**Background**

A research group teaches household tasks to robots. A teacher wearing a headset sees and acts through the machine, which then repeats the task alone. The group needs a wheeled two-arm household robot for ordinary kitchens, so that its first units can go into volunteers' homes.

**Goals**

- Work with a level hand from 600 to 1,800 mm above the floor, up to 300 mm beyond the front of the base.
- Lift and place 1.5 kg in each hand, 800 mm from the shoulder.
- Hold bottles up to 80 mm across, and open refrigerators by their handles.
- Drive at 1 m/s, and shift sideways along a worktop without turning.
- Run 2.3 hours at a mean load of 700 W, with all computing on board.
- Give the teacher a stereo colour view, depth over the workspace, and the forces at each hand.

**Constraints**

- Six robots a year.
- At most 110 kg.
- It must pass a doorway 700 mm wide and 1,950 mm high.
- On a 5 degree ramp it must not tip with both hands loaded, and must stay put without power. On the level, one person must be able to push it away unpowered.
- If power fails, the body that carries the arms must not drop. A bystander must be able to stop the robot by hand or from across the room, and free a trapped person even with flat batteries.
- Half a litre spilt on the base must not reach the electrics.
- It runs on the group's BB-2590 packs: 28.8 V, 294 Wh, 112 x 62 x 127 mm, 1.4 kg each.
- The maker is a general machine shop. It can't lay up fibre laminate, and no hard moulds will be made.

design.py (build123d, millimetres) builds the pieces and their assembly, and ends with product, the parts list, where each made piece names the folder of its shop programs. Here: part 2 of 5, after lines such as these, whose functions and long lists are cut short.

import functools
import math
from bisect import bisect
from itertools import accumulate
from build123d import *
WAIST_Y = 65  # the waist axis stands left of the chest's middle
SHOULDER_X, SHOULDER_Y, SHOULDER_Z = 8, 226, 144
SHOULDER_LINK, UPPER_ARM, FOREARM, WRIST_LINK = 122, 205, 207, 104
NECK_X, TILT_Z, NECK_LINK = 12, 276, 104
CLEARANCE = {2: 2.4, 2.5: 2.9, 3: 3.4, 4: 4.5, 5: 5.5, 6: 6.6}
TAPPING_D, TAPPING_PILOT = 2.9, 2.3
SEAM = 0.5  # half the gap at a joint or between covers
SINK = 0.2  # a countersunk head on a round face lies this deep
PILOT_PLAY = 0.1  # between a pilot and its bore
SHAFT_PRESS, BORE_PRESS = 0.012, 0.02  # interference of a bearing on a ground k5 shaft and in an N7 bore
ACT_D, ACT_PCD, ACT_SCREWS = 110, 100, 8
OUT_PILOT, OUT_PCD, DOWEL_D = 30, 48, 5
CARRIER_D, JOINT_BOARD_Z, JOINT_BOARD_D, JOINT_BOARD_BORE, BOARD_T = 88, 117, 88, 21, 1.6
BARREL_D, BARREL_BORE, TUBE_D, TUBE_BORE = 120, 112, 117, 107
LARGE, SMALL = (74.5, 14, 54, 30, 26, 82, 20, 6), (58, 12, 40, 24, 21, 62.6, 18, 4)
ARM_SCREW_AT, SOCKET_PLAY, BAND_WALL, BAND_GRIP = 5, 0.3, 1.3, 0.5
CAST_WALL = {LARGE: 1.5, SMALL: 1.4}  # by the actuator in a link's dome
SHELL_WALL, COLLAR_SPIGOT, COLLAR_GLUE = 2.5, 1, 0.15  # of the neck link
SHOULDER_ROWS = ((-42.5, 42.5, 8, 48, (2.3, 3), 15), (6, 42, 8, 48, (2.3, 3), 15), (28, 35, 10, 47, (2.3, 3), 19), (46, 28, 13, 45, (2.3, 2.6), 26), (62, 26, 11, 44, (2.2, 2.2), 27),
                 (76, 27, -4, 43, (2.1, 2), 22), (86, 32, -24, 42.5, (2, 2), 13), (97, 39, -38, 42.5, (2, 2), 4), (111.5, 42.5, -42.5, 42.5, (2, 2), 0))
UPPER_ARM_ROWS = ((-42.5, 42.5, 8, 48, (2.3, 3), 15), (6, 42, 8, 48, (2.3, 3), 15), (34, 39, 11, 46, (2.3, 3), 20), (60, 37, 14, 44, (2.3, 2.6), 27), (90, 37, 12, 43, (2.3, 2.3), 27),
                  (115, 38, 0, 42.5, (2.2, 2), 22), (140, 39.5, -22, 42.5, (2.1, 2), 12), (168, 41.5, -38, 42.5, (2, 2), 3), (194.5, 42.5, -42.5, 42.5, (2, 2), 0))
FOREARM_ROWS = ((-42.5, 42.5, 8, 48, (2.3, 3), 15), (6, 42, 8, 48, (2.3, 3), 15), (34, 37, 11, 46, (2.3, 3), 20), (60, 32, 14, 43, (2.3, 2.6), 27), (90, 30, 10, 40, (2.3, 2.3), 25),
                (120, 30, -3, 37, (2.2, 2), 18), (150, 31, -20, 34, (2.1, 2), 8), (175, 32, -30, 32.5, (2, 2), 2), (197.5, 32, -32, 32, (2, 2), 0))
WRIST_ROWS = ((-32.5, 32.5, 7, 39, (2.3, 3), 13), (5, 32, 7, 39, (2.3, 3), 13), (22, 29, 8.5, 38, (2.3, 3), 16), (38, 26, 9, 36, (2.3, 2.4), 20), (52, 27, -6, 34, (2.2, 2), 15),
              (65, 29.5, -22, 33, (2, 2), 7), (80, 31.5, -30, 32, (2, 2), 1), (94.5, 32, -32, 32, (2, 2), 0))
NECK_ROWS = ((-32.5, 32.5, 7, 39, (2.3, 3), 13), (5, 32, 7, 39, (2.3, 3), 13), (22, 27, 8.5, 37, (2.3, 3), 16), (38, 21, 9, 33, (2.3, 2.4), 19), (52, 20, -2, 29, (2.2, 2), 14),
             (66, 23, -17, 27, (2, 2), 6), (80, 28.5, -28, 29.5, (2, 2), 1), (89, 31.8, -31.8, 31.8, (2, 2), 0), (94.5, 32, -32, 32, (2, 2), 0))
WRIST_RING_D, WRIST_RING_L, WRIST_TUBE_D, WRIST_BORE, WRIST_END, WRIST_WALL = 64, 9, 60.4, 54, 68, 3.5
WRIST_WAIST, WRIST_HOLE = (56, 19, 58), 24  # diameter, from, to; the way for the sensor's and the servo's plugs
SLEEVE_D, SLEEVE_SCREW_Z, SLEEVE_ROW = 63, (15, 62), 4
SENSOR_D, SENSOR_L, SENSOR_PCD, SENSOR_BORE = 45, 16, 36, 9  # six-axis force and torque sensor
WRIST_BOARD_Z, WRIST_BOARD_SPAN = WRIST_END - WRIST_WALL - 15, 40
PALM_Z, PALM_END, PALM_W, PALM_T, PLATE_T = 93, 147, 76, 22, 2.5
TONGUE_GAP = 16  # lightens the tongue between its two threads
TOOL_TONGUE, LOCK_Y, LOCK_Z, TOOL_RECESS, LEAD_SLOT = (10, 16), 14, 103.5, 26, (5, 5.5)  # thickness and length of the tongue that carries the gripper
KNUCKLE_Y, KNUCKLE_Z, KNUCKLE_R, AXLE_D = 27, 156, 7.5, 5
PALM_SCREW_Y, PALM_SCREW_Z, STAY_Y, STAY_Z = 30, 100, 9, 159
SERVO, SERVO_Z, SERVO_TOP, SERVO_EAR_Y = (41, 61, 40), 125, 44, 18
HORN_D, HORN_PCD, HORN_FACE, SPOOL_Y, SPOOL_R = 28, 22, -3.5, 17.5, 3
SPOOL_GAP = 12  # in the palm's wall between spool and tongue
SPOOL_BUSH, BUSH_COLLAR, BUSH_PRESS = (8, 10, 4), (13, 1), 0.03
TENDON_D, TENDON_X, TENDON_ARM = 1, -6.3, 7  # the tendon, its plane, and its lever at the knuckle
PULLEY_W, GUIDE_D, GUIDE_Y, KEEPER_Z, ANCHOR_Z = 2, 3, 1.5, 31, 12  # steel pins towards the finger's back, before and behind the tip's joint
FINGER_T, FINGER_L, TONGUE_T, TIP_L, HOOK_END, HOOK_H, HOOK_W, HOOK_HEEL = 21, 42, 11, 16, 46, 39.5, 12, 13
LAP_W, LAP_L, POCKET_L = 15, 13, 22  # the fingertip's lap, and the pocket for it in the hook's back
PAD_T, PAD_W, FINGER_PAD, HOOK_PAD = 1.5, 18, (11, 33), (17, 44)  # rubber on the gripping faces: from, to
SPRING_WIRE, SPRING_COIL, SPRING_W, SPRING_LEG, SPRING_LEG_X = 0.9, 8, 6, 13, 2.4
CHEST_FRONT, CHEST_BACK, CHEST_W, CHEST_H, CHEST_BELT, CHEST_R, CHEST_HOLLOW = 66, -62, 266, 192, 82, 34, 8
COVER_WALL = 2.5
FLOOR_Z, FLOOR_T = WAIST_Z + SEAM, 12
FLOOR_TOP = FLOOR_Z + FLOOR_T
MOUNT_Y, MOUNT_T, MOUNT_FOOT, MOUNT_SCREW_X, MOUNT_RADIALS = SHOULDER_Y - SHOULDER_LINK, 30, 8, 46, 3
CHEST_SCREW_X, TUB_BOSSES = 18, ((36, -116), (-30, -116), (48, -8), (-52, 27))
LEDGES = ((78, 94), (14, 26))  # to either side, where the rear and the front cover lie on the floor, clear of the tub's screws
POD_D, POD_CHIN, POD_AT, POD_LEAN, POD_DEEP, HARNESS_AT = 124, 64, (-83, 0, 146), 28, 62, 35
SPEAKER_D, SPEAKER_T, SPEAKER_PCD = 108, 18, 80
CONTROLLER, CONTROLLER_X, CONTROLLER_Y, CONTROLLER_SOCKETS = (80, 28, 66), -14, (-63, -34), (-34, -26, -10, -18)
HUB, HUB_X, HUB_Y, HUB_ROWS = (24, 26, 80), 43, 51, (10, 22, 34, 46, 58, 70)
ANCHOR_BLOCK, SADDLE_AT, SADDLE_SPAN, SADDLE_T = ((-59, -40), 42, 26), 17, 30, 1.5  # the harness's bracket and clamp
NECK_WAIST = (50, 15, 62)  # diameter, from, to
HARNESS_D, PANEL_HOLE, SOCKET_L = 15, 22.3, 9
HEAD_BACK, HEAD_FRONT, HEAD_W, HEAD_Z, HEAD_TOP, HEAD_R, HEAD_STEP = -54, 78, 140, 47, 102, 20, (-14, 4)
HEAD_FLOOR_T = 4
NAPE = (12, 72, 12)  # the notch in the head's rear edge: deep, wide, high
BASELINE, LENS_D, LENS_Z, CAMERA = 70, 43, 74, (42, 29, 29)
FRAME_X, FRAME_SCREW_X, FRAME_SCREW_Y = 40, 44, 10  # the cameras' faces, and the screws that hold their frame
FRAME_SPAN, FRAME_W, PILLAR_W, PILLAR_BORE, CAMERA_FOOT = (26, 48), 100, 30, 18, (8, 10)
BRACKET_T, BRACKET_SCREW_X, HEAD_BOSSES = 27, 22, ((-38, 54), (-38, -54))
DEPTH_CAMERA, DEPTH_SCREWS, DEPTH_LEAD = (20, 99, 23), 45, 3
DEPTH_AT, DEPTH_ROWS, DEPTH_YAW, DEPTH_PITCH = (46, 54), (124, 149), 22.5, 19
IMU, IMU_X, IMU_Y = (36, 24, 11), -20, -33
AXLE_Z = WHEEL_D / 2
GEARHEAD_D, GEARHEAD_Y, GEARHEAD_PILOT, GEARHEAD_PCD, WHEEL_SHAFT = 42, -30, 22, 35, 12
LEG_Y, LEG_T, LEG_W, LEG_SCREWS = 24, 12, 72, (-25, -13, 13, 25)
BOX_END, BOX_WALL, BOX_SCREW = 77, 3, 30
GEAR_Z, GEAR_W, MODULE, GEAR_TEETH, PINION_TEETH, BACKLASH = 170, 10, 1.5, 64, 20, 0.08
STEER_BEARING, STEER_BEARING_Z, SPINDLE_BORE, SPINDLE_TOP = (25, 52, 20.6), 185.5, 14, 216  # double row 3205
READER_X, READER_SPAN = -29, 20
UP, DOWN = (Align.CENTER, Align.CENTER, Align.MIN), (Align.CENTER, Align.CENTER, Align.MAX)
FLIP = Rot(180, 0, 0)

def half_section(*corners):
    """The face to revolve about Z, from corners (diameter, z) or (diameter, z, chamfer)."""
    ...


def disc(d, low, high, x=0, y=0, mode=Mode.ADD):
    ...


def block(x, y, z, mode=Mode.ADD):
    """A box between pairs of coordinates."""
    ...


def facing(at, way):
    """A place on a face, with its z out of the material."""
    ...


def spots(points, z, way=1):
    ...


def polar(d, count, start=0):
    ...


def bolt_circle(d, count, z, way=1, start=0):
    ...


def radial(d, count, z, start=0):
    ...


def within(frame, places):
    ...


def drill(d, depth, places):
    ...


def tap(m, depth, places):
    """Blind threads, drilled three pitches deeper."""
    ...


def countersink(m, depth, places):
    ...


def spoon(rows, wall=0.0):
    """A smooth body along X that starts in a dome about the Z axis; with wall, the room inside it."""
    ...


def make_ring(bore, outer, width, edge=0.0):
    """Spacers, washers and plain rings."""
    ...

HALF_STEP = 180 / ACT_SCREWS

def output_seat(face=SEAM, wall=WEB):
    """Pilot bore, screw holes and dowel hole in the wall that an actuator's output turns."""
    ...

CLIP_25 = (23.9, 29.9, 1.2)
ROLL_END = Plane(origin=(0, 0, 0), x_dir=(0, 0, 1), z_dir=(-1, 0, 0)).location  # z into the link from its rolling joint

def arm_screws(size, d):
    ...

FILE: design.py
def actuator_half(size, length):
    """Case or output of a bought actuator, with its radial threads and its socket for the flat cable."""
    d, full, boss = size[:3]
    with BuildPart() as half:
        revolve(half_section((0, 0.1), (d, 0.1, 0.3), (d, full, 0.5), (boss, full), (boss, length, 1.5), (0, length)), Axis.Z)
        drill(3, 7, arm_screws(size, d))
        block((-2, 2), (-9, 9), (length - 3, length), Mode.SUBTRACT)
    return half.part


def make_actuator_case(size):
    return actuator_half(size, size[3])


def make_actuator_output(size):
    return actuator_half(size, size[4])


def collar_sizes(size):
    """Bore of a socket, length of its ring and its whole depth, both from the joint's plane."""
    return size[0] + PILOT_PLAY, size[6] / 2 + SEAM, size[1] + 2


def arm_socket(size, at):
    bore, _, depth = collar_sizes(size)
    add(at * Solid.revolve(half_section((0, SEAM), (bore + 0.8, SEAM), (bore, SEAM + 0.4), (bore, depth + 0.5), (0, depth + 0.5)), 360, Axis.Z), mode=Mode.SUBTRACT)
    countersink(3, 5, within(at, arm_screws(size, size[5] - 2 * SINK)))


def make_collar(size):
    """Takes an actuator's radial screws."""
    bore, ring, depth = collar_sizes(size)
    spigot = bore + 2 * COLLAR_SPIGOT
    with BuildPart() as collar:
        revolve(half_section((0, SEAM), (size[5], SEAM, 0.3), (size[5], ring), (spigot, ring), (spigot, depth, 0.3), (0, depth)), Axis.Z)
        arm_socket(size, Location())
    return collar.part


def link_sockets(length, dome, tube):
    return (dome, Location()), (tube, Pos(length, 0, 0) * ROLL_END)


def link_outside(rows, length, dome, tube):
    with BuildPart() as body:
        add(spoon(rows))
        disc(dome[5], SEAM, rows[0][5])
        with Locations(Pos(length, 0, 0) * ROLL_END * Pos(0, 0, SEAM) * Rot(0, 0, 20)):
            Cylinder(tube[5] / 2, collar_sizes(tube)[1] - SEAM, align=UP)
    return body.part


def link_room(rows, length, dome, tube, cast=True):
    """The hollow of a link, short of the rings in which its sockets lie."""
    wall = CAST_WALL[dome] if cast else SHELL_WALL
    with BuildPart() as room:
        add(spoon(rows, wall))
        for size, at in link_sockets(length, dome, tube):
            _, ring, depth = collar_sizes(size)
            with Locations(at):
                Cylinder(size[5] / 2 + 1, ring + wall if cast else depth, align=UP, mode=Mode.SUBTRACT)
    return room.part


def cast_link(rows, length, dome, tube):
    """A shell with a socket in its dome, for a bending joint, and one in its tube, for a rolling joint."""
    with BuildPart() as link:
        add(link_outside(rows, length, dome, tube))
        add(link_room(rows, length, dome, tube), mode=Mode.SUBTRACT)
        for size, at in link_sockets(length, dome, tube):
            arm_socket(size, at)
    return link.part


LINKS = {"Shoulder link": (SHOULDER_ROWS, SHOULDER_LINK, LARGE, LARGE), "Upper arm": (UPPER_ARM_ROWS, UPPER_ARM, LARGE, LARGE), "Forearm": (FOREARM_ROWS, FOREARM, LARGE, SMALL),
         "Wrist link": (WRIST_ROWS, WRIST_LINK, SMALL, SMALL), "Neck link": (NECK_ROWS, NECK_LINK, SMALL, SMALL)}


def make_shoulder_link():
    return cast_link(*LINKS["Shoulder link"])


def make_upper_arm():
    return cast_link(*LINKS["Upper arm"])


def make_forearm():
    return cast_link(*LINKS["Forearm"])


def make_wrist_link():
    return cast_link(*LINKS["Wrist link"])


def make_neck_link():
    """It carries only the head, and has a collar's seat at each end."""
    shape = LINKS["Neck link"]
    with BuildPart() as link:
        add(link_outside(*shape))
        add(link_room(*shape, cast=False), mode=Mode.SUBTRACT)
        for size, at in link_sockets(*shape[1:]):
            bore, ring, depth = collar_sizes(size)
            seat_d = bore + 2 * COLLAR_SPIGOT + COLLAR_GLUE
            room = half_section((0, 0), (size[5] + 0.2, 0), (size[5] + 0.2, ring), (seat_d + 0.6, ring), (seat_d, ring + 0.3), (seat_d, depth + 0.5), (0, depth + 0.5))
            add(at * Solid.revolve(room, 360, Axis.Z), mode=Mode.SUBTRACT)
    return link.part


def make_band(size):
    """A split ring over a joint's screws, drawn before it is sprung open: it grips the collar at +z and clears the other."""
    collar, half = size[5], size[6] / 2 - 0.4
    with BuildPart() as band:
        revolve(half_section((collar - BAND_GRIP, half), (collar - BAND_GRIP, 1), (collar + 0.6, 0.5), (collar + 0.6, -half), (collar + 2 * BAND_WALL + 0.6, -half, 0.5), (collar + 2 * BAND_WALL + 0.6, half, 0.5)), Axis.Z)
        block((0, collar), (-0.3, 0.3), (-half, half), Mode.SUBTRACT)
    return band.part


# ================================================================ wrist and gripper
SENSOR_END = WRIST_END + SENSOR_L
WRIST_SLEEVE_SCREWS = [p for z in SLEEVE_SCREW_Z for p in radial(SLEEVE_D, SLEEVE_ROW, z)]
WRIST_BOARD_HOLES = polar(WRIST_BOARD_SPAN, 2, 90)


def make_wrist_adapter():
    socket, wall, (waist, low, high) = SMALL[0] + PILOT_PLAY, WRIST_END - WRIST_WALL, WRIST_WAIST
    with BuildPart() as adapter:
        revolve(half_section((socket, SEAM, 0.4), (WRIST_RING_D, SEAM, 0.4), (WRIST_RING_D, WRIST_RING_L, 0.3), (WRIST_TUBE_D, WRIST_RING_L), (WRIST_TUBE_D, low), (waist, low), (waist, high), (WRIST_TUBE_D, high),
                             (WRIST_TUBE_D, WRIST_END, 0.5), (WRIST_HOLE, WRIST_END, 0.5), (WRIST_HOLE, wall), (WRIST_BORE, wall), (WRIST_BORE, SMALL[1]), (socket, SMALL[1])), Axis.Z)
        countersink(3, 4, arm_screws(SMALL, WRIST_RING_D - 2 * SINK))
        drill(3, 6, WRIST_SLEEVE_SCREWS)
        drill(CLEARANCE[3], WRIST_WALL, bolt_circle(SENSOR_PCD, 3, WRIST_END))
        drill(3, WRIST_WALL, spots(WRIST_BOARD_HOLES, WRIST_END))
    return adapter.part


def make_wrist_sleeve():
    with BuildPart() as cover:
        revolve(half_section((WRIST_TUBE_D + 0.2, WRIST_RING_L), (SLEEVE_D, WRIST_RING_L), (SLEEVE_D, WRIST_END + 2, 0.8), (SENSOR_D + 4, WRIST_END + 2), (SENSOR_D + 4, WRIST_END + 0.4), (WRIST_TUBE_D + 0.2, WRIST_END + 0.4)), Axis.Z)
        drill(CLEARANCE[3], 2, WRIST_SLEEVE_SCREWS)
    return cover.part


SENSOR_THREADS = bolt_circle(SENSOR_PCD, 3, WRIST_END, -1) + bolt_circle(SENSOR_PCD, 3, SENSOR_END, start=60)


def make_force_sensor():
    middle = WRIST_END + SENSOR_L / 2
    with BuildPart() as sensor:
        revolve(half_section((SENSOR_BORE, WRIST_END), (SENSOR_D, WRIST_END, 0.4), (SENSOR_D, middle), (SENSOR_D - 2, middle), (SENSOR_D - 2, middle + 1), (SENSOR_D, middle + 1), (SENSOR_D, SENSOR_END, 0.4), (SENSOR_BORE, SENSOR_END)), Axis.Z)
        drill(3, 6, SENSOR_THREADS)
    return sensor.part


def make_wrist_board():
    """The sensor's RS485 interface and the gripper's 12 V converter, two bought modules drawn as one board"""
    with BuildPart() as board:
        disc(WRIST_BORE - 4, -BOARD_T, 0)
        drill(3.2, BOARD_T, spots(WRIST_BOARD_HOLES, 0))
        disc(7, -BOARD_T, 0, mode=Mode.SUBTRACT)
        block((8, 18), (-9, 9), (-9, -BOARD_T))
        block((-19, -9), (-7, 7), (-6, -BOARD_T))
    return board.part


LOCK_SCREWS = [facing((-PALM_T / 2 - PLATE_T, k * LOCK_Y, LOCK_Z), (-1, 0, 0)) for k in (1, -1)]
TONGUE_X, TONGUE_END = (-PALM_T / 2, TOOL_TONGUE[0] - PALM_T / 2), PALM_Z + TOOL_TONGUE[1]


def tool_blank():
    return Solid.revolve(half_section((0, SENSOR_END), (SENSOR_D, SENSOR_END, 0.4), (SENSOR_D, TONGUE_END, 0.8), (0, TONGUE_END)), 360, Axis.Z)


def lead_slot():
    with BuildSketch() as slot:
        with Locations(((TOOL_RECESS + SENSOR_D) / 4, 0)):
            SlotOverall(TOOL_RECESS, LEAD_SLOT[0])
    return slot.sketch


def make_tool_plate():
    """The gripper slides over its tongue up to its face, and two thumb screws clamp the lower palm plate to the tongue's flat. The servo's lead is laid into the slot."""
    with BuildPart() as plate:
        add(tool_blank())
        for x, way in zip(TONGUE_X, (-1, 1)):
            block((x, way * SENSOR_D), (-SENSOR_D, SENSOR_D), (PALM_Z, TONGUE_END), Mode.SUBTRACT)
        block(TONGUE_X, (-TONGUE_GAP / 2, TONGUE_GAP / 2), (PALM_Z, TONGUE_END), Mode.SUBTRACT)
        disc(TOOL_RECESS, SENSOR_END, SENSOR_END + LEAD_SLOT[1], mode=Mode.SUBTRACT)
        extrude(Pos(0, 0, SENSOR_END) * lead_slot(), LEAD_SLOT[1], mode=Mode.SUBTRACT)
        countersink(3, PALM_Z - SENSOR_END, bolt_circle(SENSOR_PCD, 3, PALM_Z - SINK, start=60))
        drill(4, PALM_T + PLATE_T, LOCK_SCREWS)
    return plate.part


def across(x, points, way=1):
    """Places on a face of the gripper, from their (y, z)."""
    return [facing((x, y, z), (way, 0, 0)) for y, z in points]


PALM_SCREWS = [(k * PALM_SCREW_Y, PALM_SCREW_Z) for k in (1, -1)]
KNUCKLES = [(k * KNUCKLE_Y, KNUCKLE_Z) for k in (1, -1)]
STAYS = [(k * STAY_Y, STAY_Z) for k in (1, -1)]
SERVO_SCREWS = [(j * SERVO_EAR_Y, SERVO_Z + k * (SERVO[2] / 2 + 3.5)) for j in (1, -1) for k in (1, -1)]
SERVO_LOW, SERVO_SOCKET_Z = SERVO_TOP - SERVO[0], SERVO_Z - 14
POST_BEND = (DOWEL_D + TENDON_D) / 2
TENDON_POST = (TENDON_ARM + POST_BEND - KNUCKLE_Y, SERVO_Z + SPOOL_R + TENDON_D / 2 + POST_BEND)  # a steel pin that turns the second tendon
HORN_THREADS = bolt_circle(HORN_PCD, 4, HORN_FACE, -1, 45)
LEG_SEAT, LEG_SLOT = (SPRING_COIL + SPRING_WIRE) / 2, 2 * SPRING_WIRE  # a wound-up spring presses its legs outwards, against the finger's back


def servo_window(low, high):
    block((low, high), (-SERVO[1] / 2 - 0.3, SERVO[1] / 2 + 0.3), (SERVO_Z - SERVO[2] / 2 - 0.3, SERVO_Z + SERVO[2] / 2 + 0.3), Mode.SUBTRACT)


def make_palm():
    half = PALM_T / 2
    with BuildPart() as palm:
        block((-half, half), (-PALM_W / 2, PALM_W / 2), (PALM_Z, PALM_END))
        fillet(palm.edges().filter_by(Axis.X).group_by(Axis.Z)[0], 6)
        servo_window(SERVO_LOW - 0.3, half)
        block((-half, TENDON_X + 4), (-KNUCKLE_Y + 4, KNUCKLE_Y - 3), (SERVO_Z - 10, PALM_END), Mode.SUBTRACT)  # room for the tendons
        block((-half, TENDON_X + 4), (3 - PALM_W / 2, PALM_W / 2 - 3), (TONGUE_END + 3, KNUCKLE_Z - SPRING_LEG - 4), Mode.SUBTRACT)
        drill(HORN_D + 2, PALM_T, across(half, [(SPOOL_Y, SERVO_Z)]))
        drill(DOWEL_D + 0.1, PALM_T, across(half, [TENDON_POST]))
        with BuildPart(mode=Mode.SUBTRACT):  # pocket for the tool plate's tongue
            pocket = SENSOR_D + SOCKET_PLAY
            revolve(half_section((0, PALM_Z), (pocket + 1.6, PALM_Z), (pocket, PALM_Z + 0.8), (pocket, TONGUE_END + 0.5), (0, TONGUE_END + 0.5)), Axis.Z)
            block((TONGUE_X[1] + SOCKET_PLAY, pocket), (-pocket, pocket), (PALM_Z, PALM_END), Mode.SUBTRACT)
        block((-half, TONGUE_X[1] + SOCKET_PLAY), (SPOOL_Y - SPOOL_GAP / 2, SPOOL_Y + SPOOL_GAP / 2), (TONGUE_END + 0.5, SERVO_Z), Mode.SUBTRACT)  # opens that pocket into the spool's bore
        drill(CLEARANCE[3], PALM_T, across(half, PALM_SCREWS))
        block((SERVO_LOW - 0.3, half), (5 - PALM_SCREW_Y, PALM_SCREW_Y - 5), (PALM_Z + COVER_WALL, SERVO_Z), Mode.SUBTRACT)  # lightens it, and takes the tips of the servo's screws
        for k in (1, -1):  # slots for the springs' legs
            block((TENDON_X + 3, half), (k * (KNUCKLE_Y + LEG_SEAT - LEG_SLOT), k * (KNUCKLE_Y + LEG_SEAT)), (KNUCKLE_Z - SPRING_LEG - 1, PALM_END), Mode.SUBTRACT)
    return palm.part


def palm_plate():
    """Built where it lies on the palm's underside."""
    with BuildPart() as plate:
        with BuildSketch(Plane.YZ.offset(-PALM_T / 2 - PLATE_T)):
            with Locations((0, PALM_Z + 0.5)):
                RectangleRounded(PALM_W, KNUCKLE_Z + 9 - PALM_Z, 7, align=(Align.CENTER, Align.MIN))
        extrude(amount=PLATE_T)
    return plate.part


def make_lower_palm_plate():
    with BuildPart() as plate:
        add(palm_plate())
        drill(CLEARANCE[3], PLATE_T, across(-PALM_T / 2, PALM_SCREWS + KNUCKLES + STAYS))
        drill(4.1, PLATE_T, LOCK_SCREWS)  # close fit
        drill(DOWEL_D + 0.1, PLATE_T, across(-PALM_T / 2, [TENDON_POST]))
        drill(SPOOL_BUSH[1], PLATE_T, across(-PALM_T / 2, [(SPOOL_Y, SERVO_Z)]))
    return plate.part


def make_upper_palm_plate():
    top = PALM_T / 2 + PLATE_T
    with BuildPart() as plate:
        with Locations((top + PALM_T / 2, 0, 0)):
            add(palm_plate())
        servo_window(0, top)
        drill(HORN_D + 1, PLATE_T, across(top, [(SPOOL_Y, SERVO_Z)]))  # lets the horn through
        drill(CLEARANCE[3], PLATE_T, across(top, PALM_SCREWS + KNUCKLES + STAYS))
        drill(2.5, PLATE_T, across(top, SERVO_SCREWS))
    return plate.part


def make_servo_case():
    ear, lid = PALM_T / 2 + PLATE_T, 9
    with BuildPart() as case:
        for low, high, proud in ((SERVO_LOW, SERVO_TOP - lid, 0), (SERVO_TOP - lid, SERVO_TOP, 0.7)):  # body and lid
            with BuildSketch(Plane.YZ.offset(low)) as outline:
                with Locations((0, SERVO_Z)):
                    Rectangle(SERVO[1] + 2 * proud, SERVO[2] + 2 * proud)
                chamfer(outline.vertices(), 4)
            extrude(amount=high - low)
        chamfer(case.faces().sort_by(Axis.X)[-1].edges(), 2)
        block((SERVO_TOP - 4, SERVO_TOP), (-6, 6), (SERVO_SOCKET_Z - 2.5, SERVO_SOCKET_Z + 2.5), Mode.SUBTRACT)  # its lead is unplugged here to take the gripper off
        block((ear, ear + 3.5), (-SERVO_EAR_Y - 4, SERVO_EAR_Y + 4), (SERVO_Z - SERVO[2] / 2 - 6.5, SERVO_Z + SERVO[2] / 2 + 6.5))
        drill(CLEARANCE[2.5], 3.5, across(ear + 3.5, SERVO_SCREWS))
        drill(6.1, 6, across(SERVO_LOW, [(SPOOL_Y, SERVO_Z)], -1))
    return case.part


def make_servo_output():
    """With its standard horn, which faces -z: M2.5 on 22."""
    with BuildPart() as shaft:
        disc(6, -0.7, 5.9)
        disc(HORN_D, HORN_FACE, -0.7)
        drill(2.5, -0.7 - HORN_FACE, HORN_THREADS)
    return shaft.part


def make_spool():
    """Winds both tendons, which are the two ends of one line through its cross hole."""
    middle, flange, plate, journal = TENDON_X - SERVO_LOW, HORN_FACE - 2, -PALM_T / 2 - SERVO_LOW, SPOOL_BUSH[0] - 0.05
    with BuildPart() as spool:
        revolve(half_section((0, HORN_FACE), (HORN_D, HORN_FACE, 0.3), (HORN_D, flange, 0.3), (15, flange), (15, middle + 1.6), (2 * SPOOL_R, middle + 1.6), (2 * SPOOL_R, middle - 1.6), (15, middle - 1.6),
                             (15, plate + 1, 0.4), (journal, plate + 1), (journal, plate - PLATE_T - BUSH_COLLAR[1], 0.4), (0, plate - PLATE_T - BUSH_COLLAR[1])), Axis.Z)
        drill(CLEARANCE[2.5], HORN_FACE - flange, bolt_circle(HORN_PCD, 4, HORN_FACE, start=45))
        drill(TENDON_D + 0.5, 2 * SPOOL_R, radial(2 * SPOOL_R, 1, middle, 90))
    return spool.part


def make_spool_bush():
    """Its collar lies on z = 0."""
    (bore, d, length), (collar, thick) = SPOOL_BUSH, BUSH_COLLAR
    with BuildPart() as bush:
        revolve(half_section((bore, -thick), (collar, -thick, 0.2), (collar, 0), (d + BUSH_PRESS, 0), (d + BUSH_PRESS, length - thick, 0.3), (bore, length - thick, 0.3)), Axis.Z)
    return bush.part


def finger_blank(thick, length):
    """A bar along z with a round knuckle about X; +y is the finger's back."""
    with BuildPart() as bar:
        with BuildSketch(Plane.YZ):
            Circle(KNUCKLE_R)
            Rectangle(2 * KNUCKLE_R, length, align=(Align.CENTER, Align.MIN))
        extrude(amount=thick / 2, both=True)
    return bar.part


def spring_room(z, way):
    """Room for a spring's coil at z and a seat for its leg, which points along way"""
    sides = (-SPRING_W / 2 - 0.3, SPRING_W / 2 + 0.3)
    block(sides, (-KNUCKLE_R, KNUCKLE_R), (z - way * KNUCKLE_R, z + way * (SPRING_COIL / 2 + 1)), Mode.SUBTRACT)
    block([-way * SPRING_LEG_X + k * LEG_SLOT / 2 for k in (1, -1)], (-KNUCKLE_R, LEG_SEAT), (z, z + way * (SPRING_LEG + 1)), Mode.SUBTRACT)


GROOVE_FLOOR = GUIDE_Y + GUIDE_D / 2 + TENDON_D + 0.3


def make_finger():
    """Its tendon runs from the knuckle's pulley behind the keeper pin and across to the front of the tip's pivot, which it wraps by more than the tip can curl."""
    heel = FINGER_L - KNUCKLE_R - 0.5
    with BuildPart() as link:
        add(finger_blank(FINGER_T, FINGER_L))
        with Locations(*across(0, [(0, FINGER_L)])):
            Cylinder(KNUCKLE_R, FINGER_T)
        block((-TONGUE_T / 2 - 0.3, TONGUE_T / 2 + 0.3), (-KNUCKLE_R, KNUCKLE_R), (heel, FINGER_L + KNUCKLE_R), Mode.SUBTRACT)
        for k in (1, -1):  # stops for the straight fingertip, and grooves for a tendon on either side
            block((k * (TONGUE_T / 2 + 0.3), k * FINGER_T / 2), (KNUCKLE_R - 3, KNUCKLE_R), (FINGER_L, FINGER_L + KNUCKLE_R + 0.5))
            block((k * (TENDON_X - 0.8), k * (TENDON_X + 0.8)), (-KNUCKLE_R, GROOVE_FLOOR), (-KNUCKLE_R, FINGER_L + KNUCKLE_R), Mode.SUBTRACT)
            block((k * (TENDON_X - 0.8), k * (TENDON_X + 0.8)), (-KNUCKLE_R, 2 - KNUCKLE_R), FINGER_PAD)  # bridges it under the pad
            block([k * TENDON_X + j * (PULLEY_W / 2 + 0.15) for j in (1, -1)], (-KNUCKLE_R, KNUCKLE_R), (-KNUCKLE_R, TENDON_ARM), Mode.SUBTRACT)  # for the pulley
        drill(AXLE_D + 0.25, FINGER_T, across(FINGER_T / 2, [(0, 0)]))
        drill(AXLE_D + 0.1, FINGER_T, across(FINGER_T / 2, [(0, FINGER_L)]))  # both pins are bonded
        drill(GUIDE_D + 0.1, FINGER_T, across(FINGER_T / 2, [(GUIDE_Y, KEEPER_Z)]))
        spring_room(0, 1)
        spring_room(FINGER_L, -1)
    return link.part


HOOK_SCREWS = [facing((x, -3.5, TIP_L + LAP_L / 2), (0, -1, 0)) for x in (-4, 4)]
HOOK_SCREW_ROOM = 6


def make_fingertip():
    with BuildPart() as tip:
        add(finger_blank(TONGUE_T, TIP_L))
        block((-FINGER_T / 2, FINGER_T / 2), (-KNUCKLE_R, KNUCKLE_R), (KNUCKLE_R + 0.5, TIP_L))
        block((-LAP_W / 2, LAP_W / 2), (0, KNUCKLE_R), (TIP_L, TIP_L + LAP_L))
        drill(AXLE_D + 0.25, FINGER_T, across(FINGER_T / 2, [(0, 0)]))
        drill(TAPPING_PILOT, 10.2, HOOK_SCREWS)
        for x in (TENDON_X, -TENDON_X):  # slot for the tendon's spliced eye, which lies round a bonded steel pin
            block((x - 0.7, x + 0.7), (-KNUCKLE_R, GROOVE_FLOOR), (KNUCKLE_R, ANCHOR_Z + GROOVE_FLOOR - GUIDE_Y), Mode.SUBTRACT)
        drill(GUIDE_D + 0.1, FINGER_T, across(FINGER_T / 2, [(GUIDE_Y, ANCHOR_Z)]))
        spring_room(0, 1)
    return tip.part


def hook(side):
    """Its point rises along side * x."""
    half, throat = FINGER_T / 2, TIP_L + LAP_L - 1
    with BuildPart() as claw:
        with BuildSketch(Plane.XZ):
            with BuildLine():
                Polyline((side * half, throat), (side * half, TIP_L), (-side * half, TIP_L), (-side * half, HOOK_END - HOOK_HEEL))
                RadiusArc((-side * half, HOOK_END - HOOK_HEEL), (side * (HOOK_HEEL - half), HOOK_END), side * HOOK_HEEL)
                Line((side * (HOOK_HEEL - half), HOOK_END), (side * 14, HOOK_END))
                TangentArc((side * 14, HOOK_END), (side * HOOK_H, HOOK_END - 7), tangent=(side, 0))
                RadiusArc((side * HOOK_H, HOOK_END - 7), (side * (HOOK_H - 1), HOOK_END - 9.5), side * 1.4)
                Spline((side * (HOOK_H - 1), HOOK_END - 9.5), (side * 24, HOOK_END - 8.5), (side * 14, HOOK_END - 13), (side * half, throat))
            make_face()
        extrude(amount=HOOK_W / 2, both=True)
        block((-LAP_W / 2 - 0.2, LAP_W / 2 + 0.2), (0, HOOK_W / 2), (TIP_L, TIP_L + POCKET_L), Mode.SUBTRACT)
        drill(HOOK_SCREW_ROOM, HOOK_W / 2, [p * FLIP for p in HOOK_SCREWS])
        drill(3.2, HOOK_W / 2, HOOK_SCREWS)
    return claw.part


def make_finger_pad():
    with BuildPart() as pad:
        with BuildSketch():
            with Locations((0, sum(FINGER_PAD) / 2)):
                RectangleRounded(PAD_W, FINGER_PAD[1] - FINGER_PAD[0], 2)
        extrude(amount=PAD_T)
    return pad.part

def make_hook_pad():
    """Turned over, it fits the other hook; its slot leaves the screws free."""
    with BuildPart() as pad:
        with BuildSketch() as outline:
            with Locations((0, sum(HOOK_PAD) / 2)):
                Rectangle(PAD_W, HOOK_PAD[1] - HOOK_PAD[0])
            fillet(outline.vertices().group_by(Axis.Y)[-1].sort_by(Axis.X)[0], HOOK_HEEL - 2)
            with Locations((0, HOOK_SCREWS[0].position.Z)):
                SlotCenterToCenter(2 * HOOK_SCREWS[1].position.X, HOOK_SCREW_ROOM - 1, mode=Mode.SUBTRACT)
        extrude(amount=PAD_T)
    return pad.part


def make_left_hook():
    return hook(1)


def make_right_hook():
    return hook(-1)


def make_finger_spring(bend):
    """A torsion spring about X with both legs at the finger's back, so that closing winds it up; its second leg is bent by the joint's angle. Its coils are drawn as one ring"""
    with BuildPart() as spring:
        with Locations(Rot(0, 90, 0) * Pos(0, 0, -SPRING_W / 2)):
            add(make_ring(SPRING_COIL - SPRING_WIRE, SPRING_COIL + SPRING_WIRE, SPRING_W))
        with Locations(Pos(SPRING_LEG_X, SPRING_COIL / 2 - 0.01, 0) * FLIP, Rot(-bend, 0, 0) * Pos(-SPRING_LEG_X, SPRING_COIL / 2 - 0.01, 0)):
            Cylinder(SPRING_WIRE / 2 - 0.02, SPRING_LEG, align=UP)
    return spring.part


def make_thumb_screw():
    """DIN 464 M4"""
    with BuildPart() as screw:
        revolve(half_section((0, 9.5), (16, 9.5, 0.5), (16, 6, 0.5), (8, 6), (8, 0), (4, 0), (4, -12, 0.4), (0, -12)), Axis.Z)
    return screw.part


# ================================================================ chest
POD = Plane(origin=POD_AT, x_dir=(0, 1, 0), z_dir=(-math.cos(math.radians(POD_LEAN)), 0, math.sin(math.radians(POD_LEAN)))).location  # z out of its face, y down
MOUNT_SCREWS = [(x * MOUNT_SCREW_X, z) for x in (1, -1) for z in (8, MOUNT_T - 8)]
CONTROLLER_SCREWS, HUB_SCREWS = [(x, -4) for x in (4, 32)], [(0, y) for y in (7, -7)]
CONTROLLER_HOLES = [(CONTROLLER_X + x, at + y) for x, y in CONTROLLER_SCREWS for at in CONTROLLER_Y]
UNDER_SCREWS = [*((HUB_X + x, k * HUB_Y + y) for x, y in HUB_SCREWS for k in (1, -1)), *((sum(ANCHOR_BLOCK[0]) / 2 + 2, y) for y in (6, -6))]  # of the hubs and the harness's bracket
SADDLE = POD * Pos(0, SADDLE_AT, -HARNESS_AT - HARNESS_D / 2)
JACKET_END = SADDLE_AT - 12  # of the harness, behind its clamp
SADDLE_SCREWS = [(k * SADDLE_SPAN / 2, 0) for k in (1, -1)]
NECK_POST_SCREWS = polar(54, 4, 45)
PAN_Z, PAN_WAY = TILT_Z - NECK_LINK, (NECK_X, -4)


def chest_plan(inset=0.0, z=0.0):
    """A rounded oblong whose front is hollow between the shoulders."""
    front, back, half = CHEST_FRONT - inset, CHEST_BACK + inset, CHEST_W / 2 - inset
    with BuildSketch(Plane.XY.offset(z)) as plan:
        Polygon((back, -half), (front, -half), (front, -62), (front - CHEST_HOLLOW, -30), (front - CHEST_HOLLOW, 30), (front, 62), (front, half), (back, half), align=None)
        fillet([v for v in plan.vertices() if abs(v.Y) > 100], CHEST_R - inset)
        fillet([v for v in plan.vertices() if abs(v.Y) < 70], 60)
    return plan.sketch


def chest_screws(x_side):
    return [facing((SHOULDER_X + x_side * CHEST_SCREW_X, k * CHEST_W / 2, FLOOR_Z + FLOOR_T / 2), (0, k, 0)) for k in (1, -1)]


def shoulder_frame(side):
    """On the first arm joint's plane, with z into the chest and y up."""
    return Plane(origin=(SHOULDER_X, side * MOUNT_Y, SHOULDER_Z), x_dir=(side, 0, 0), z_dir=(0, -side, 0)).location


def make_chest_floor():
    with BuildPart() as floor:
        extrude(chest_plan(COVER_WALL + 0.2, FLOOR_Z), FLOOR_T)
        with BuildSketch(Plane.XY.offset(FLOOR_Z)):
            with Locations((CHEST_BACK - 2, sum(CONTROLLER_Y) / 2)):
                RectangleRounded(88, 50, 6)  # notch over the controllers' sockets
            with Locations((SHOULDER_X, 8 - MOUNT_Y)):
                RectangleRounded(56, 26, 6)  # lightens it under the right shoulder
        extrude(amount=FLOOR_T, mode=Mode.SUBTRACT)
        with Locations((0, WAIST_Y, 0)):
            add(output_holes(FLOOR_Z, FLOOR_T), mode=Mode.SUBTRACT)
        drill(11, FLOOR_T - 5.5, within(Pos(0, WAIST_Y, 0), bolt_circle(OUT_PCD, ACT_SCREWS, FLOOR_TOP, start=HALF_STEP)))
        drill(5, FLOOR_T, spots([(SHOULDER_X + x, k * (MOUNT_Y - z)) for x, z in MOUNT_SCREWS for k in (1, -1)], FLOOR_TOP))
        countersink(4, FLOOR_T, within(Pos(NECK_X, 0, 0), spots(NECK_POST_SCREWS, FLOOR_Z, -1)) + spots(UNDER_SCREWS, FLOOR_Z, -1))
        drill(3.4, FLOOR_T, spots(TUB_BOSSES, FLOOR_TOP))
        countersink(4, FLOOR_T, spots(CONTROLLER_HOLES, FLOOR_TOP))
        drill(22, FLOOR_T, spots([PAN_WAY], FLOOR_TOP))
        tap(3, 8 + COVER_WALL, chest_screws(1) + chest_screws(-1))
    return floor.part


def output_holes(face, wall):
    """What output_seat takes from a wall, as a solid."""
    with BuildPart() as holes:
        disc(OUT_PCD + 20, face, face + wall)
        blank = holes.part
        output_seat(face, wall)
    return blank - holes.part


def make_shoulder_mount():
    """Holds an arm's first actuator on the chest's floor"""
    low, d, socket = FLOOR_TOP - SHOULDER_Z, LARGE[5], LARGE[0] + PILOT_PLAY
    with BuildPart() as mount:
        with BuildSketch(Plane.XY.offset(SEAM)) as outline:
            Circle(d / 2)
            with Locations((0, low)):
                Rectangle(2 * MOUNT_SCREW_X + 12, MOUNT_FOOT, align=(Align.CENTER, Align.MIN))
                Rectangle(68, 34, align=(Align.CENTER, Align.MIN))
            fillet([v for v in outline.vertices() if low + 1 < v.Y and 5 < abs(v.X) < d / 2 - 5], 5.5)
        extrude(amount=MOUNT_T - SEAM)
        revolve(half_section((0, SEAM), (socket + 1, SEAM), (socket, 1), (socket, LARGE[1]), (LARGE[2] + 6, LARGE[1]), (LARGE[2] + 6, MOUNT_T), (0, MOUNT_T)), Axis.Z, mode=Mode.SUBTRACT)
        countersink(3, 5, arm_screws(LARGE, d - 2 * SINK)[:MOUNT_RADIALS])
        drill(CLEARANCE[5], MOUNT_FOOT, [facing((x, low + MOUNT_FOOT, z), (0, 1, 0)) for x, z in MOUNT_SCREWS])
    return mount.part


def make_neck_post():
    """Holds the pan actuator."""
    socket, foot, (waist, low, high) = SMALL[0] + PILOT_PLAY, PAN_Z - FLOOR_TOP, NECK_WAIST
    with BuildPart() as post:
        revolve(half_section((socket, SEAM, 0.4), (WRIST_RING_D, SEAM, 0.4), (WRIST_RING_D, low), (waist, low), (waist, high), (WRIST_RING_D, high), (WRIST_RING_D, foot, 0.4),
                             (44, foot, 0.5), (44, SMALL[1]), (socket, SMALL[1])), Axis.Z)
        countersink(3, 4, arm_screws(SMALL, WRIST_RING_D - 2 * SINK))
        tap(4, 10, spots(NECK_POST_SCREWS, foot))
    return post.part


def make_chest_tub():
    with BuildPart() as tub:
        extrude(chest_plan(), CHEST_BELT - SEAM)
        fillet(tub.faces().sort_by(Axis.Z)[0].edges(), 3)
        extrude(chest_plan(COVER_WALL, COVER_WALL), CHEST_BELT, mode=Mode.SUBTRACT)
        for x, y in TUB_BOSSES:
            disc(9, 1, FLOOR_Z, x, y)
        disc(TUBE_D + 2, 0, COVER_WALL, 0, WAIST_Y, Mode.SUBTRACT)
        drill(TAPPING_PILOT, 12, spots(TUB_BOSSES, FLOOR_Z))
    return tub.part


def pod_body(inset=0.0):
    """The housing of the speakerphone: round above, with a flat chin."""
    with BuildPart() as pod:
        with BuildSketch(Plane(POD).offset(-inset)) as outline:
            Circle(POD_D / 2 - inset)
            Rectangle(POD_D - 2 * inset - 14, POD_CHIN - inset, align=(Align.CENTER, Align.MIN))
            fillet([v for v in outline.vertices() if v.Y > POD_D / 2 - inset], 24 - inset)
        extrude(amount=inset - POD_DEEP)
        block((CHEST_BACK + 22 + inset, CHEST_FRONT), (-POD_D, POD_D), (0, 2 * CHEST_H), Mode.SUBTRACT)
        block((CHEST_BACK - 0.5 - inset, CHEST_FRONT), (-POD_D, POD_D), (0, CHEST_BELT + inset), Mode.SUBTRACT)
    return pod.part


SPEAKER_SCREWS = polar(SPEAKER_PCD, 3, -90)


@functools.cache
def chest_cover():
    with BuildPart() as cover:
        extrude(chest_plan(0, CHEST_BELT), CHEST_H - CHEST_BELT)
        fillet(cover.faces().sort_by(Axis.Z)[-1].edges(), 9)
        add(pod_body())
        with BuildPart(mode=Mode.SUBTRACT) as room:
            extrude(chest_plan(COVER_WALL, CHEST_BELT), CHEST_H - CHEST_BELT - COVER_WALL)
            fillet(room.faces().sort_by(Axis.Z)[-1].edges(), 9 - COVER_WALL)
            add(pod_body(COVER_WALL))
        with Locations(POD * Pos(0, 0, -1)):
            Cylinder(SPEAKER_D / 2 + COVER_WALL + 0.3, SPEAKER_T + COVER_WALL - 1, align=DOWN)
        drill(SPEAKER_D + 0.6, SPEAKER_T, [POD])
        drill(50, SPEAKER_T + COVER_WALL, [POD])
        drill(CLEARANCE[3], SPEAKER_T + COVER_WALL, within(POD, spots(SPEAKER_SCREWS, 0)))
        with BuildSketch(Plane(POD * facing((0, POD_CHIN, -HARNESS_AT - POD_DEEP / 2), (0, 1, 0)))):  # slot in the chin, which slides over the harness
            SlotOverall(POD_DEEP + HARNESS_D + 3, HARNESS_D + 3)
        extrude(amount=-POD_CHIN / 2, mode=Mode.SUBTRACT)
        for side in (1, -1):
            for x, (inner, outer) in zip((CHEST_BACK + 1, CHEST_FRONT - CHEST_HOLLOW - 9), LEDGES):
                block((x, x + 8), (side * inner, side * outer), (FLOOR_TOP, FLOOR_TOP + 4))
            drill(2 * SHOULDER_ROWS[-1][1] + 3, 16, [facing((SHOULDER_X, side * (CHEST_W / 2 + 1), SHOULDER_Z), (0, side, 0))])
        with BuildSketch(Plane.XY.offset(CHEST_H + 1)):  # the neck's notch, open to the front
            with Locations((NECK_X - 48, 0)):
                RectangleRounded(160, 76, 14, align=(Align.MIN, Align.CENTER))
        extrude(amount=-COVER_WALL - 2, mode=Mode.SUBTRACT)
        block((NECK_X, CHEST_FRONT), (-38, 38), (CHEST_H - 15, CHEST_H), Mode.SUBTRACT)
        countersink(3, COVER_WALL + 0.1, chest_screws(1) + chest_screws(-1))
    return cover.part


def make_chest_front():
    with BuildPart() as half:
        add(chest_cover())
        split(bisect_by=Plane.YZ.offset(SHOULDER_X + SEAM / 2), keep=Keep.TOP)
    return half.part


def make_chest_back():
    with BuildPart() as half:
        add(chest_cover())
        split(bisect_by=Plane.YZ.offset(SHOULDER_X - SEAM / 2), keep=Keep.BOTTOM)
    return half.part


def make_speakerphone():
    with BuildPart() as puck:
        revolve(half_section((0, -SPEAKER_T), (SPEAKER_D, -SPEAKER_T, 2), (SPEAKER_D, -1, 1.5), (SPEAKER_D - 22, 1), (SPEAKER_D - 24, 0.4), (SPEAKER_D - 26, 1.2), (0, 2)), Axis.Z)
        drill(3, 7, spots(SPEAKER_SCREWS, -SPEAKER_T, -1))
    return puck.part


def make_arm_controller():
    """Hangs under the chest's floor; its sockets for supply, Ethernet, arm and stop line look up through the floor's notch, and the neck's is in its side."""
    with BuildPart() as box:
        Box(*CONTROLLER, align=DOWN)
        fillet(box.edges().filter_by(Axis.Z), 4)
        drill(4, 8, spots(CONTROLLER_SCREWS, 0))
        for x in CONTROLLER_SOCKETS:
            block((x - 3.5, x + 3.5), (-7, 7), (-4, 0), Mode.SUBTRACT)
        block((PAN_WAY[0] - CONTROLLER_X - 7, PAN_WAY[0] - CONTROLLER_X + 7), (CONTROLLER[1] / 2 - 4, CONTROLLER[1] / 2), (-28, -20), Mode.SUBTRACT)
    return box.part


def make_usb_hub():
    """Its sockets look to the rear: supply, the link to the computer, and four ports."""
    with BuildPart() as hub:
        Box(*HUB, align=UP)
        fillet(hub.edges().filter_by(Axis.Z), 2)
        drill(4, 8, spots(HUB_SCREWS, 0, -1))
        for z in HUB_ROWS:
            block((-HUB[0] / 2, 4 - HUB[0] / 2), (-6.5, 6.5), (z - 3, z + 3), Mode.SUBTRACT)
    return hub.part


def make_harness_bracket():
    """Brings the harness's weight and tugs into the chest's floor"""
    span, width, high = ANCHOR_BLOCK
    with BuildPart() as bracket:
        block(span, (-width / 2, width / 2), (FLOOR_TOP, FLOOR_TOP + high))
        split(bisect_by=Plane(SADDLE), keep=Keep.BOTTOM)
        tap(4, 8, within(SADDLE, spots(SADDLE_SCREWS, 0)) + spots(UNDER_SCREWS[-2:], FLOOR_TOP, -1))
    return bracket.part


def make_saddle():
    """It is 0.5 lower than the harness is thick, and so squeezes its jacket."""
    r, half = HARNESS_D / 2, SADDLE_SPAN / 2 + 5
    with BuildPart() as saddle:
        with BuildSketch(Plane.XZ):
            Rectangle(2 * half, SADDLE_T, align=(Align.CENTER, Align.MIN))
            for radius, mode in ((r + SADDLE_T, Mode.ADD), (r, Mode.SUBTRACT)):
                with Locations((0, r - 0.5)):
                    Circle(radius, mode=mode)
                    Rectangle(2 * radius, 2 * r, align=(Align.CENTER, Align.MAX), mode=mode)
            Rectangle(2 * half, 2 * r, align=(Align.CENTER, Align.MAX), mode=Mode.SUBTRACT)
        extrude(amount=6, both=True)
        drill(CLEARANCE[4], SADDLE_T, spots(SADDLE_SCREWS, SADDLE_T))
    return saddle.part


# ================================================================ head
HEAD_FLOOR_TOP = HEAD_Z + HEAD_FLOOR_T
LENSES = [(k * BASELINE / 2, LENS_Z) for k in (1, -1)]
CAMERA_SCREWS = [(FRAME_X - CAMERA_FOOT[0], y + k * CAMERA_FOOT[1]) for y, _ in LENSES for k in (1, -1)]
SHELF_TOP, SHELF_FRONT = LENS_Z - CAMERA[2] / 2, FRAME_X - 0.5
FRAME_SCREWS = [(FRAME_SCREW_X, k * FRAME_SCREW_Y) for k in (1, -1)]
BRACKET_SCREWS = [(k * BRACKET_SCREW_X, -BRACKET_T / 2) for k in (1, -1)]
BRACKET_RADIALS = radial(WRIST_RING_D - 2 * SINK, SMALL[7], ARM_SCREW_AT, 180)[:3]
IMU_SCREWS = [(IMU_X + k * (IMU[0] / 2 - 4), IMU_Y) for k in (1, -1)]
HEAD_CABLE_HOLE, DEPTH_DUCT, DUCT_W = (-33, 18), 2, 56


def head_plan(inset, z):
    with BuildSketch(Plane.XY.offset(z)) as plan:
        with Locations(((HEAD_BACK + HEAD_FRONT) / 2, 0)):
            RectangleRounded(HEAD_FRONT - HEAD_BACK - 2 * inset, HEAD_W - 2 * inset, HEAD_R - inset)
    return plan.sketch


def head_body(inset=0.0):
    x, drop = HEAD_STEP
    with BuildPart() as body:
        extrude(head_plan(inset, HEAD_Z), HEAD_TOP - drop - HEAD_Z - inset)
        fillet(body.faces().sort_by(Axis.Z)[-1].edges(), 7 - inset)
        with BuildSketch(Plane.XY.offset(HEAD_TOP - drop - inset - 1)):  # the raised crown
            with Locations((x + inset, 0)):
                RectangleRounded(HEAD_FRONT - x - 8 - 2 * inset, HEAD_W - 16 - 2 * inset, 9 - inset, align=(Align.MIN, Align.CENTER))
        extrude(amount=drop + 1)
        fillet(body.faces().sort_by(Axis.Z)[-1].edges(), 3.5 - inset)
    return body.part


def nape():
    block((HEAD_BACK, HEAD_BACK + NAPE[0]), (-NAPE[1] / 2, NAPE[1] / 2), (HEAD_Z, HEAD_Z + NAPE[2]), Mode.SUBTRACT)


def make_head_shell():
    with BuildPart() as shell:
        add(head_body())
        add(head_body(COVER_WALL), mode=Mode.SUBTRACT)
        for x, y in HEAD_BOSSES:
            disc(9, HEAD_FLOOR_TOP, HEAD_TOP - HEAD_STEP[1] - 1.5, x, y)
        drill(TAPPING_PILOT, 12, spots(HEAD_BOSSES, HEAD_FLOOR_TOP, -1))
        drill(LENS_D + 1, 12, across(HEAD_FRONT + 1, LENSES))
        drill(CLEARANCE[4], COVER_WALL, spots(FRAME_SCREWS, HEAD_TOP))
        block((DEPTH_DUCT - 9, DEPTH_DUCT + 9), (-20, 20), (HEAD_TOP - COVER_WALL, HEAD_TOP), Mode.SUBTRACT)
        nape()
    return shell.part


def make_head_floor():
    with BuildPart() as floor:
        extrude(head_plan(COVER_WALL + 0.4, HEAD_Z), HEAD_FLOOR_T)
        countersink(4, HEAD_FLOOR_T, spots(FRAME_SCREWS, HEAD_Z, -1))
        drill(3.4, HEAD_FLOOR_T, spots([*HEAD_BOSSES, *BRACKET_SCREWS], HEAD_FLOOR_TOP))
        drill(3, HEAD_FLOOR_T, spots(IMU_SCREWS, HEAD_FLOOR_TOP))
        drill(26, HEAD_FLOOR_T, spots([HEAD_CABLE_HOLE], HEAD_FLOOR_TOP))
        nape()
    return floor.part


def make_head_bracket():
    """On the tilt actuator's output, with z to the head's right and y up."""
    r, facet = WRIST_RING_D / 2, WRIST_RING_D / 2 * math.tan(math.pi / 8)
    with BuildPart() as bracket:
        with BuildSketch(Plane.XY.offset(SEAM)):
            Polygon((-facet, -r), (facet, -r), (r, -facet), (r, facet), (38, HEAD_Z), (-38, HEAD_Z), (-r, facet), (-r, -facet), align=None)
        extrude(amount=BRACKET_T - SEAM)
        chamfer([e for e in bracket.faces().sort_by(Axis.Z)[-1].edges() if e.center().Y < HEAD_Z - 1], 1.5)
        d = SMALL[0] + SOCKET_PLAY
        revolve(half_section((0, 0), (d + 1.6, 0), (d, 0.8), (d, SMALL[1] + 0.5), (SMALL[2] + 6, SMALL[1] + 3), (SMALL[2] + 6, BRACKET_T - 3), (0, BRACKET_T - 3)), Axis.Z, mode=Mode.SUBTRACT)
        countersink(3, 5, BRACKET_RADIALS)
        drill(TAPPING_PILOT, 14, [facing((x, HEAD_Z, -y), (0, 1, 0)) for x, y in BRACKET_SCREWS])
    return bracket.part


def make_camera_frame():
    """A shelf that sets the stereo baseline and leaves the cameras' faces free for the lenses, and a pillar between them"""
    top, (back, front) = HEAD_TOP - COVER_WALL, FRAME_SPAN
    with BuildPart() as frame:
        with BuildSketch(Plane.YZ.offset(back)) as outline:
            with Locations((0, HEAD_FLOOR_TOP)):
                Rectangle(FRAME_W, SHELF_TOP - HEAD_FLOOR_TOP, align=(Align.CENTER, Align.MIN))
                Rectangle(PILLAR_W, top - HEAD_FLOOR_TOP, align=(Align.CENTER, Align.MIN))
            fillet([v for v in outline.vertices() if abs(v.X) < PILLAR_W and v.Y < LENS_Z], 5.5)
        extrude(amount=SHELF_FRONT - back)
        block((SHELF_FRONT, front), (-PILLAR_W / 2, PILLAR_W / 2), (HEAD_FLOOR_TOP, top))
        drill(PILLAR_BORE, front - back, across(front, [(0, (HEAD_FLOOR_TOP + top) / 2)]))
        countersink(3, SHELF_TOP - HEAD_FLOOR_TOP, spots(CAMERA_SCREWS, HEAD_FLOOR_TOP + SINK, -1))
        tap(4, 12, spots(FRAME_SCREWS, top) + spots(FRAME_SCREWS, HEAD_FLOOR_TOP, -1))
    return frame.part


CAMERA_THREADS = spots([(-CAMERA_FOOT[0], k * CAMERA_FOOT[1]) for k in (1, -1)], -CAMERA[2] / 2, -1)
C_MOUNT = 25.4  # 1 inch x 32


def make_camera():
    """Looks along +x from its mounting face."""
    with BuildPart() as camera:
        block((-CAMERA[0], 0), (-CAMERA[1] / 2, CAMERA[1] / 2), (-CAMERA[2] / 2, CAMERA[2] / 2))
        chamfer(camera.edges().filter_by(Axis.X), 1)
        drill(3, 4.5, CAMERA_THREADS)
        drill(C_MOUNT, 6, across(0, [(0, 0)]))
    return camera.part


def make_lens():
    """Fisheye; the C-mount's shoulder at z = 0 is screwed tight against the camera's face."""
    front = HEAD_FRONT - FRAME_X + 1.5
    with BuildPart() as lens:
        revolve(half_section((0, -4), (C_MOUNT, -4, 0.3), (C_MOUNT, 0), (30, 0), (30, 9), (36, 9), (36, 24), (LENS_D, 28), (LENS_D, front, 0.6), (LENS_D - 7, front), (LENS_D - 8, front - 2), (0, front - 2)), Axis.Z)
        with BuildSketch(Plane.XZ):
            with BuildLine():
                Polyline((0, front + 2), (0, front - 2), (LENS_D / 2 - 4, front - 2))
                RadiusArc((LENS_D / 2 - 4, front - 2), (0, front + 2), -40)
            make_face()
        revolve(axis=Axis.Z)
    return lens.part


def make_imu():
    with BuildPart() as imu:
        block((-IMU[0] / 2, IMU[0] / 2), (-IMU[1] / 2, IMU[1] / 2), (0, 3))
        block((8 - IMU[0] / 2, IMU[0] / 2 - 8), (-IMU[1] / 2, IMU[1] / 2), (3, IMU[2]))
        drill(CLEARANCE[3], 3, spots([(x - IMU_X, 0) for x, _ in IMU_SCREWS], 3))
    return imu.part


# Each depth camera's back, with x the way it looks: the pairs look across each other
DEPTH_PLACES = [Pos(DEPTH_AT[0], k * DEPTH_AT[1], z) * Rot(0, 0, -k * DEPTH_YAW) * Rot(0, pitch, 0) for k in (1, -1) for z, pitch in zip(DEPTH_ROWS, (DEPTH_PITCH, -DEPTH_PITCH))]
DEPTH_HOLES = [(k * DEPTH_SCREWS / 2, 0) for k in (1, -1)]
DEPTH_PAD, DEPTH_FOOT = 5, 4
DUCT_SILL = 138  # the mast's rear wall ends in a land at this height
PLUG_WINDOW, PLUG_WINDOW_X = (14, 28, 2), 10  # in the mast's sides, where the cameras' plugs stand: wide, high, corner


def depth_socket(place):
    """On the back of a depth camera, near its inner end, with z into the camera."""
    return place * facing((0, -math.copysign(40, place.position.Y), 0), (1, 0, 0))


def make_depth_camera():
    with BuildPart() as case:
        with BuildSketch(Plane.YZ):
            SlotOverall(DEPTH_CAMERA[1], DEPTH_CAMERA[2])
        extrude(amount=DEPTH_CAMERA[0])
        fillet(case.faces().sort_by(Axis.X)[0].edges(), 4)
        with BuildSketch(Plane.YZ.offset(DEPTH_CAMERA[0])):
            SlotOverall(DEPTH_CAMERA[1] - 3, DEPTH_CAMERA[2] - 3)
        extrude(amount=-1.5, mode=Mode.SUBTRACT)
        drill(3, 4, across(0, DEPTH_HOLES, -1))
    return case.part


def make_depth_window():
    with BuildPart() as glass:
        with BuildSketch(Plane.YZ.offset(DEPTH_CAMERA[0] - 1.5)):
            SlotOverall(DEPTH_CAMERA[1] - 3, DEPTH_CAMERA[2] - 3)
        extrude(amount=1.8)
        drill(7, 0.6, across(DEPTH_CAMERA[0] + 0.3, [(y, 0) for y in (-35, -20, 0, 35)]))
    return glass.part


def make_depth_bracket():
    x = FRAME_SCREW_X
    with BuildPart() as bracket:
        with BuildSketch(Plane.XY.offset(HEAD_TOP)):
            Polygon((-12, -18), (x + 7, -18), (x + 7, 18), (-12, 18), align=None)
        extrude(amount=DEPTH_FOOT)
        with BuildSketch(Plane.XZ):  # the mast, a channel for the four leads
            Polygon((-12, HEAD_TOP), (21, HEAD_TOP), (21, DEPTH_ROWS[1] + 14), (8, DEPTH_ROWS[1] + 16), (-12, DEPTH_ROWS[1] - 14), align=None)
        extrude(amount=DUCT_W / 2 + 3, both=True)
        for place in DEPTH_PLACES:
            with Locations(place):
                Box(DEPTH_PAD, DEPTH_CAMERA[1] - 16, DEPTH_CAMERA[2] - 3, align=(Align.MAX, Align.CENTER, Align.CENTER))
        for k in (1, -1):  # a rib behind each pair
            with Locations(Pos(DEPTH_AT[0], k * DEPTH_AT[1], sum(DEPTH_ROWS) / 2) * Rot(0, 0, -k * DEPTH_YAW) * Pos(1, -k * 5, 0)):
                Box(13, DEPTH_CAMERA[1] - 20, 12, align=(Align.MAX, Align.CENTER, Align.CENTER))
        block((DEPTH_DUCT - 10, DEPTH_DUCT + 15), (-DUCT_W / 2, DUCT_W / 2), (HEAD_TOP, DEPTH_ROWS[1] + 20), Mode.SUBTRACT)
        block((-12, DEPTH_DUCT), (-DUCT_W / 2, DUCT_W / 2), (DUCT_SILL, DEPTH_ROWS[1]), Mode.SUBTRACT)
        with BuildSketch(Plane.XZ):
            with Locations((PLUG_WINDOW_X, sum(DEPTH_ROWS) / 2)):
                RectangleRounded(*PLUG_WINDOW)
        extrude(amount=DUCT_W / 2 + 3, both=True, mode=Mode.SUBTRACT)
        for place in DEPTH_PLACES:
            drill(DEPTH_LEAD + 11, 26, [depth_socket(place)])
        for place in DEPTH_PLACES:
            drill(CLEARANCE[3], DEPTH_PAD, within(place, across(0, DEPTH_HOLES)))
            drill(6.4, 30, within(place, across(-DEPTH_PAD, DEPTH_HOLES)))
        countersink(4, DEPTH_FOOT, spots(FRAME_SCREWS, HEAD_TOP + DEPTH_FOOT))
    return bracket.part


AXLE = Plane(origin=(0, 0, AXLE_Z), x_dir=(1, 0, 0), z_dir=(0, 1, 0)).location  # hub parts have their z along it
LEG_OUT = LEG_Y + LEG_T
BOX_SCREWS = [(k * BOX_SCREW, k * BOX_SCREW) for k in (1, -1)]
CABLE_Z = GEAR_Z - 10
CLIP_50, CLIP_52, WHEEL_KEY, WHEEL_KEY_Z, WHEEL_KEY_DEPTH = (47, 57, 2), (55, 46, 2), (4, 10), GEARHEAD_Y - 11, 2.5
FLANGE_OUT, FLANGE_FLOOR, FLANGE_END, WHEEL_KEYWAY, CARRIER_PILOT = -24, GEARHEAD_Y - 5, GEARHEAD_Y - 17, WHEEL_SHAFT / 2 + 1.8, 48
STEER_BEARING_TOP = STEER_BEARING_Z + STEER_BEARING[2]
READER_SCREWS = [(READER_X, k * READER_SPAN / 2) for k in (1, -1)]


def gear_outline(teeth):
    """Involute teeth of 20 degrees, one of them on +x."""
    pitch, alpha = MODULE * teeth / 2, math.radians(20)
    base, tip, root = pitch * math.cos(alpha), pitch + MODULE, pitch - 1.25 * MODULE
    involute = lambda a: math.tan(a) - a
    half = lambda r: (math.pi * MODULE / 2 - BACKLASH) / (2 * pitch) + involute(alpha) - involute(math.acos(min(base / r, 1)))
    point = lambda r, a: Vector(r * math.cos(a), r * math.sin(a))
    edges = []
    for k in range(teeth):
        middle, radii = 2 * math.pi * k / teeth, (root, pitch, tip)
        rise, fall = [point(r, middle - half(r)) for r in radii], [point(r, middle + half(r)) for r in radii[::-1]]
        edges += [Edge.make_three_point_arc(*rise), Edge.make_line(rise[-1], fall[0]), Edge.make_three_point_arc(*fall), Edge.make_line(fall[-1], point(root, middle + 2 * math.pi / teeth - half(root)))]
    return Face(Wire(edges))


SPINDLE_SEAT = STEER_BEARING[0] + SHAFT_PRESS


def make_steering_spindle():
    d, top = SPINDLE_SEAT, GEAR_Z + GEAR_W
    with BuildPart() as spindle:
        extrude(Pos(0, 0, GEAR_Z) * gear_outline(GEAR_TEETH), GEAR_W, dir=(0, 0, 1))
        revolve(half_section((0, top), (d + 6, top), (d + 6, STEER_BEARING_Z, 0.3), (d, STEER_BEARING_Z), (d, STEER_BEARING_TOP), (CLIP_25[0], STEER_BEARING_TOP), (CLIP_25[0], STEER_BEARING_TOP + 1.3),
                             (d, STEER_BEARING_TOP + 1.3), (d, SPINDLE_TOP, 0.6), (0, SPINDLE_TOP)), Axis.Z)
        revolve(half_section((0, GEAR_Z), (SPINDLE_BORE + 6, GEAR_Z), (SPINDLE_BORE, GEAR_Z + 3), (SPINDLE_BORE, SPINDLE_TOP - 1), (SPINDLE_BORE + 2, SPINDLE_TOP), (0, SPINDLE_TOP)), Axis.Z, mode=Mode.SUBTRACT)
        countersink(5, GEAR_W, spots([(x, LEG_Y + LEG_T / 2) for x in LEG_SCREWS], top))
    return spindle.part
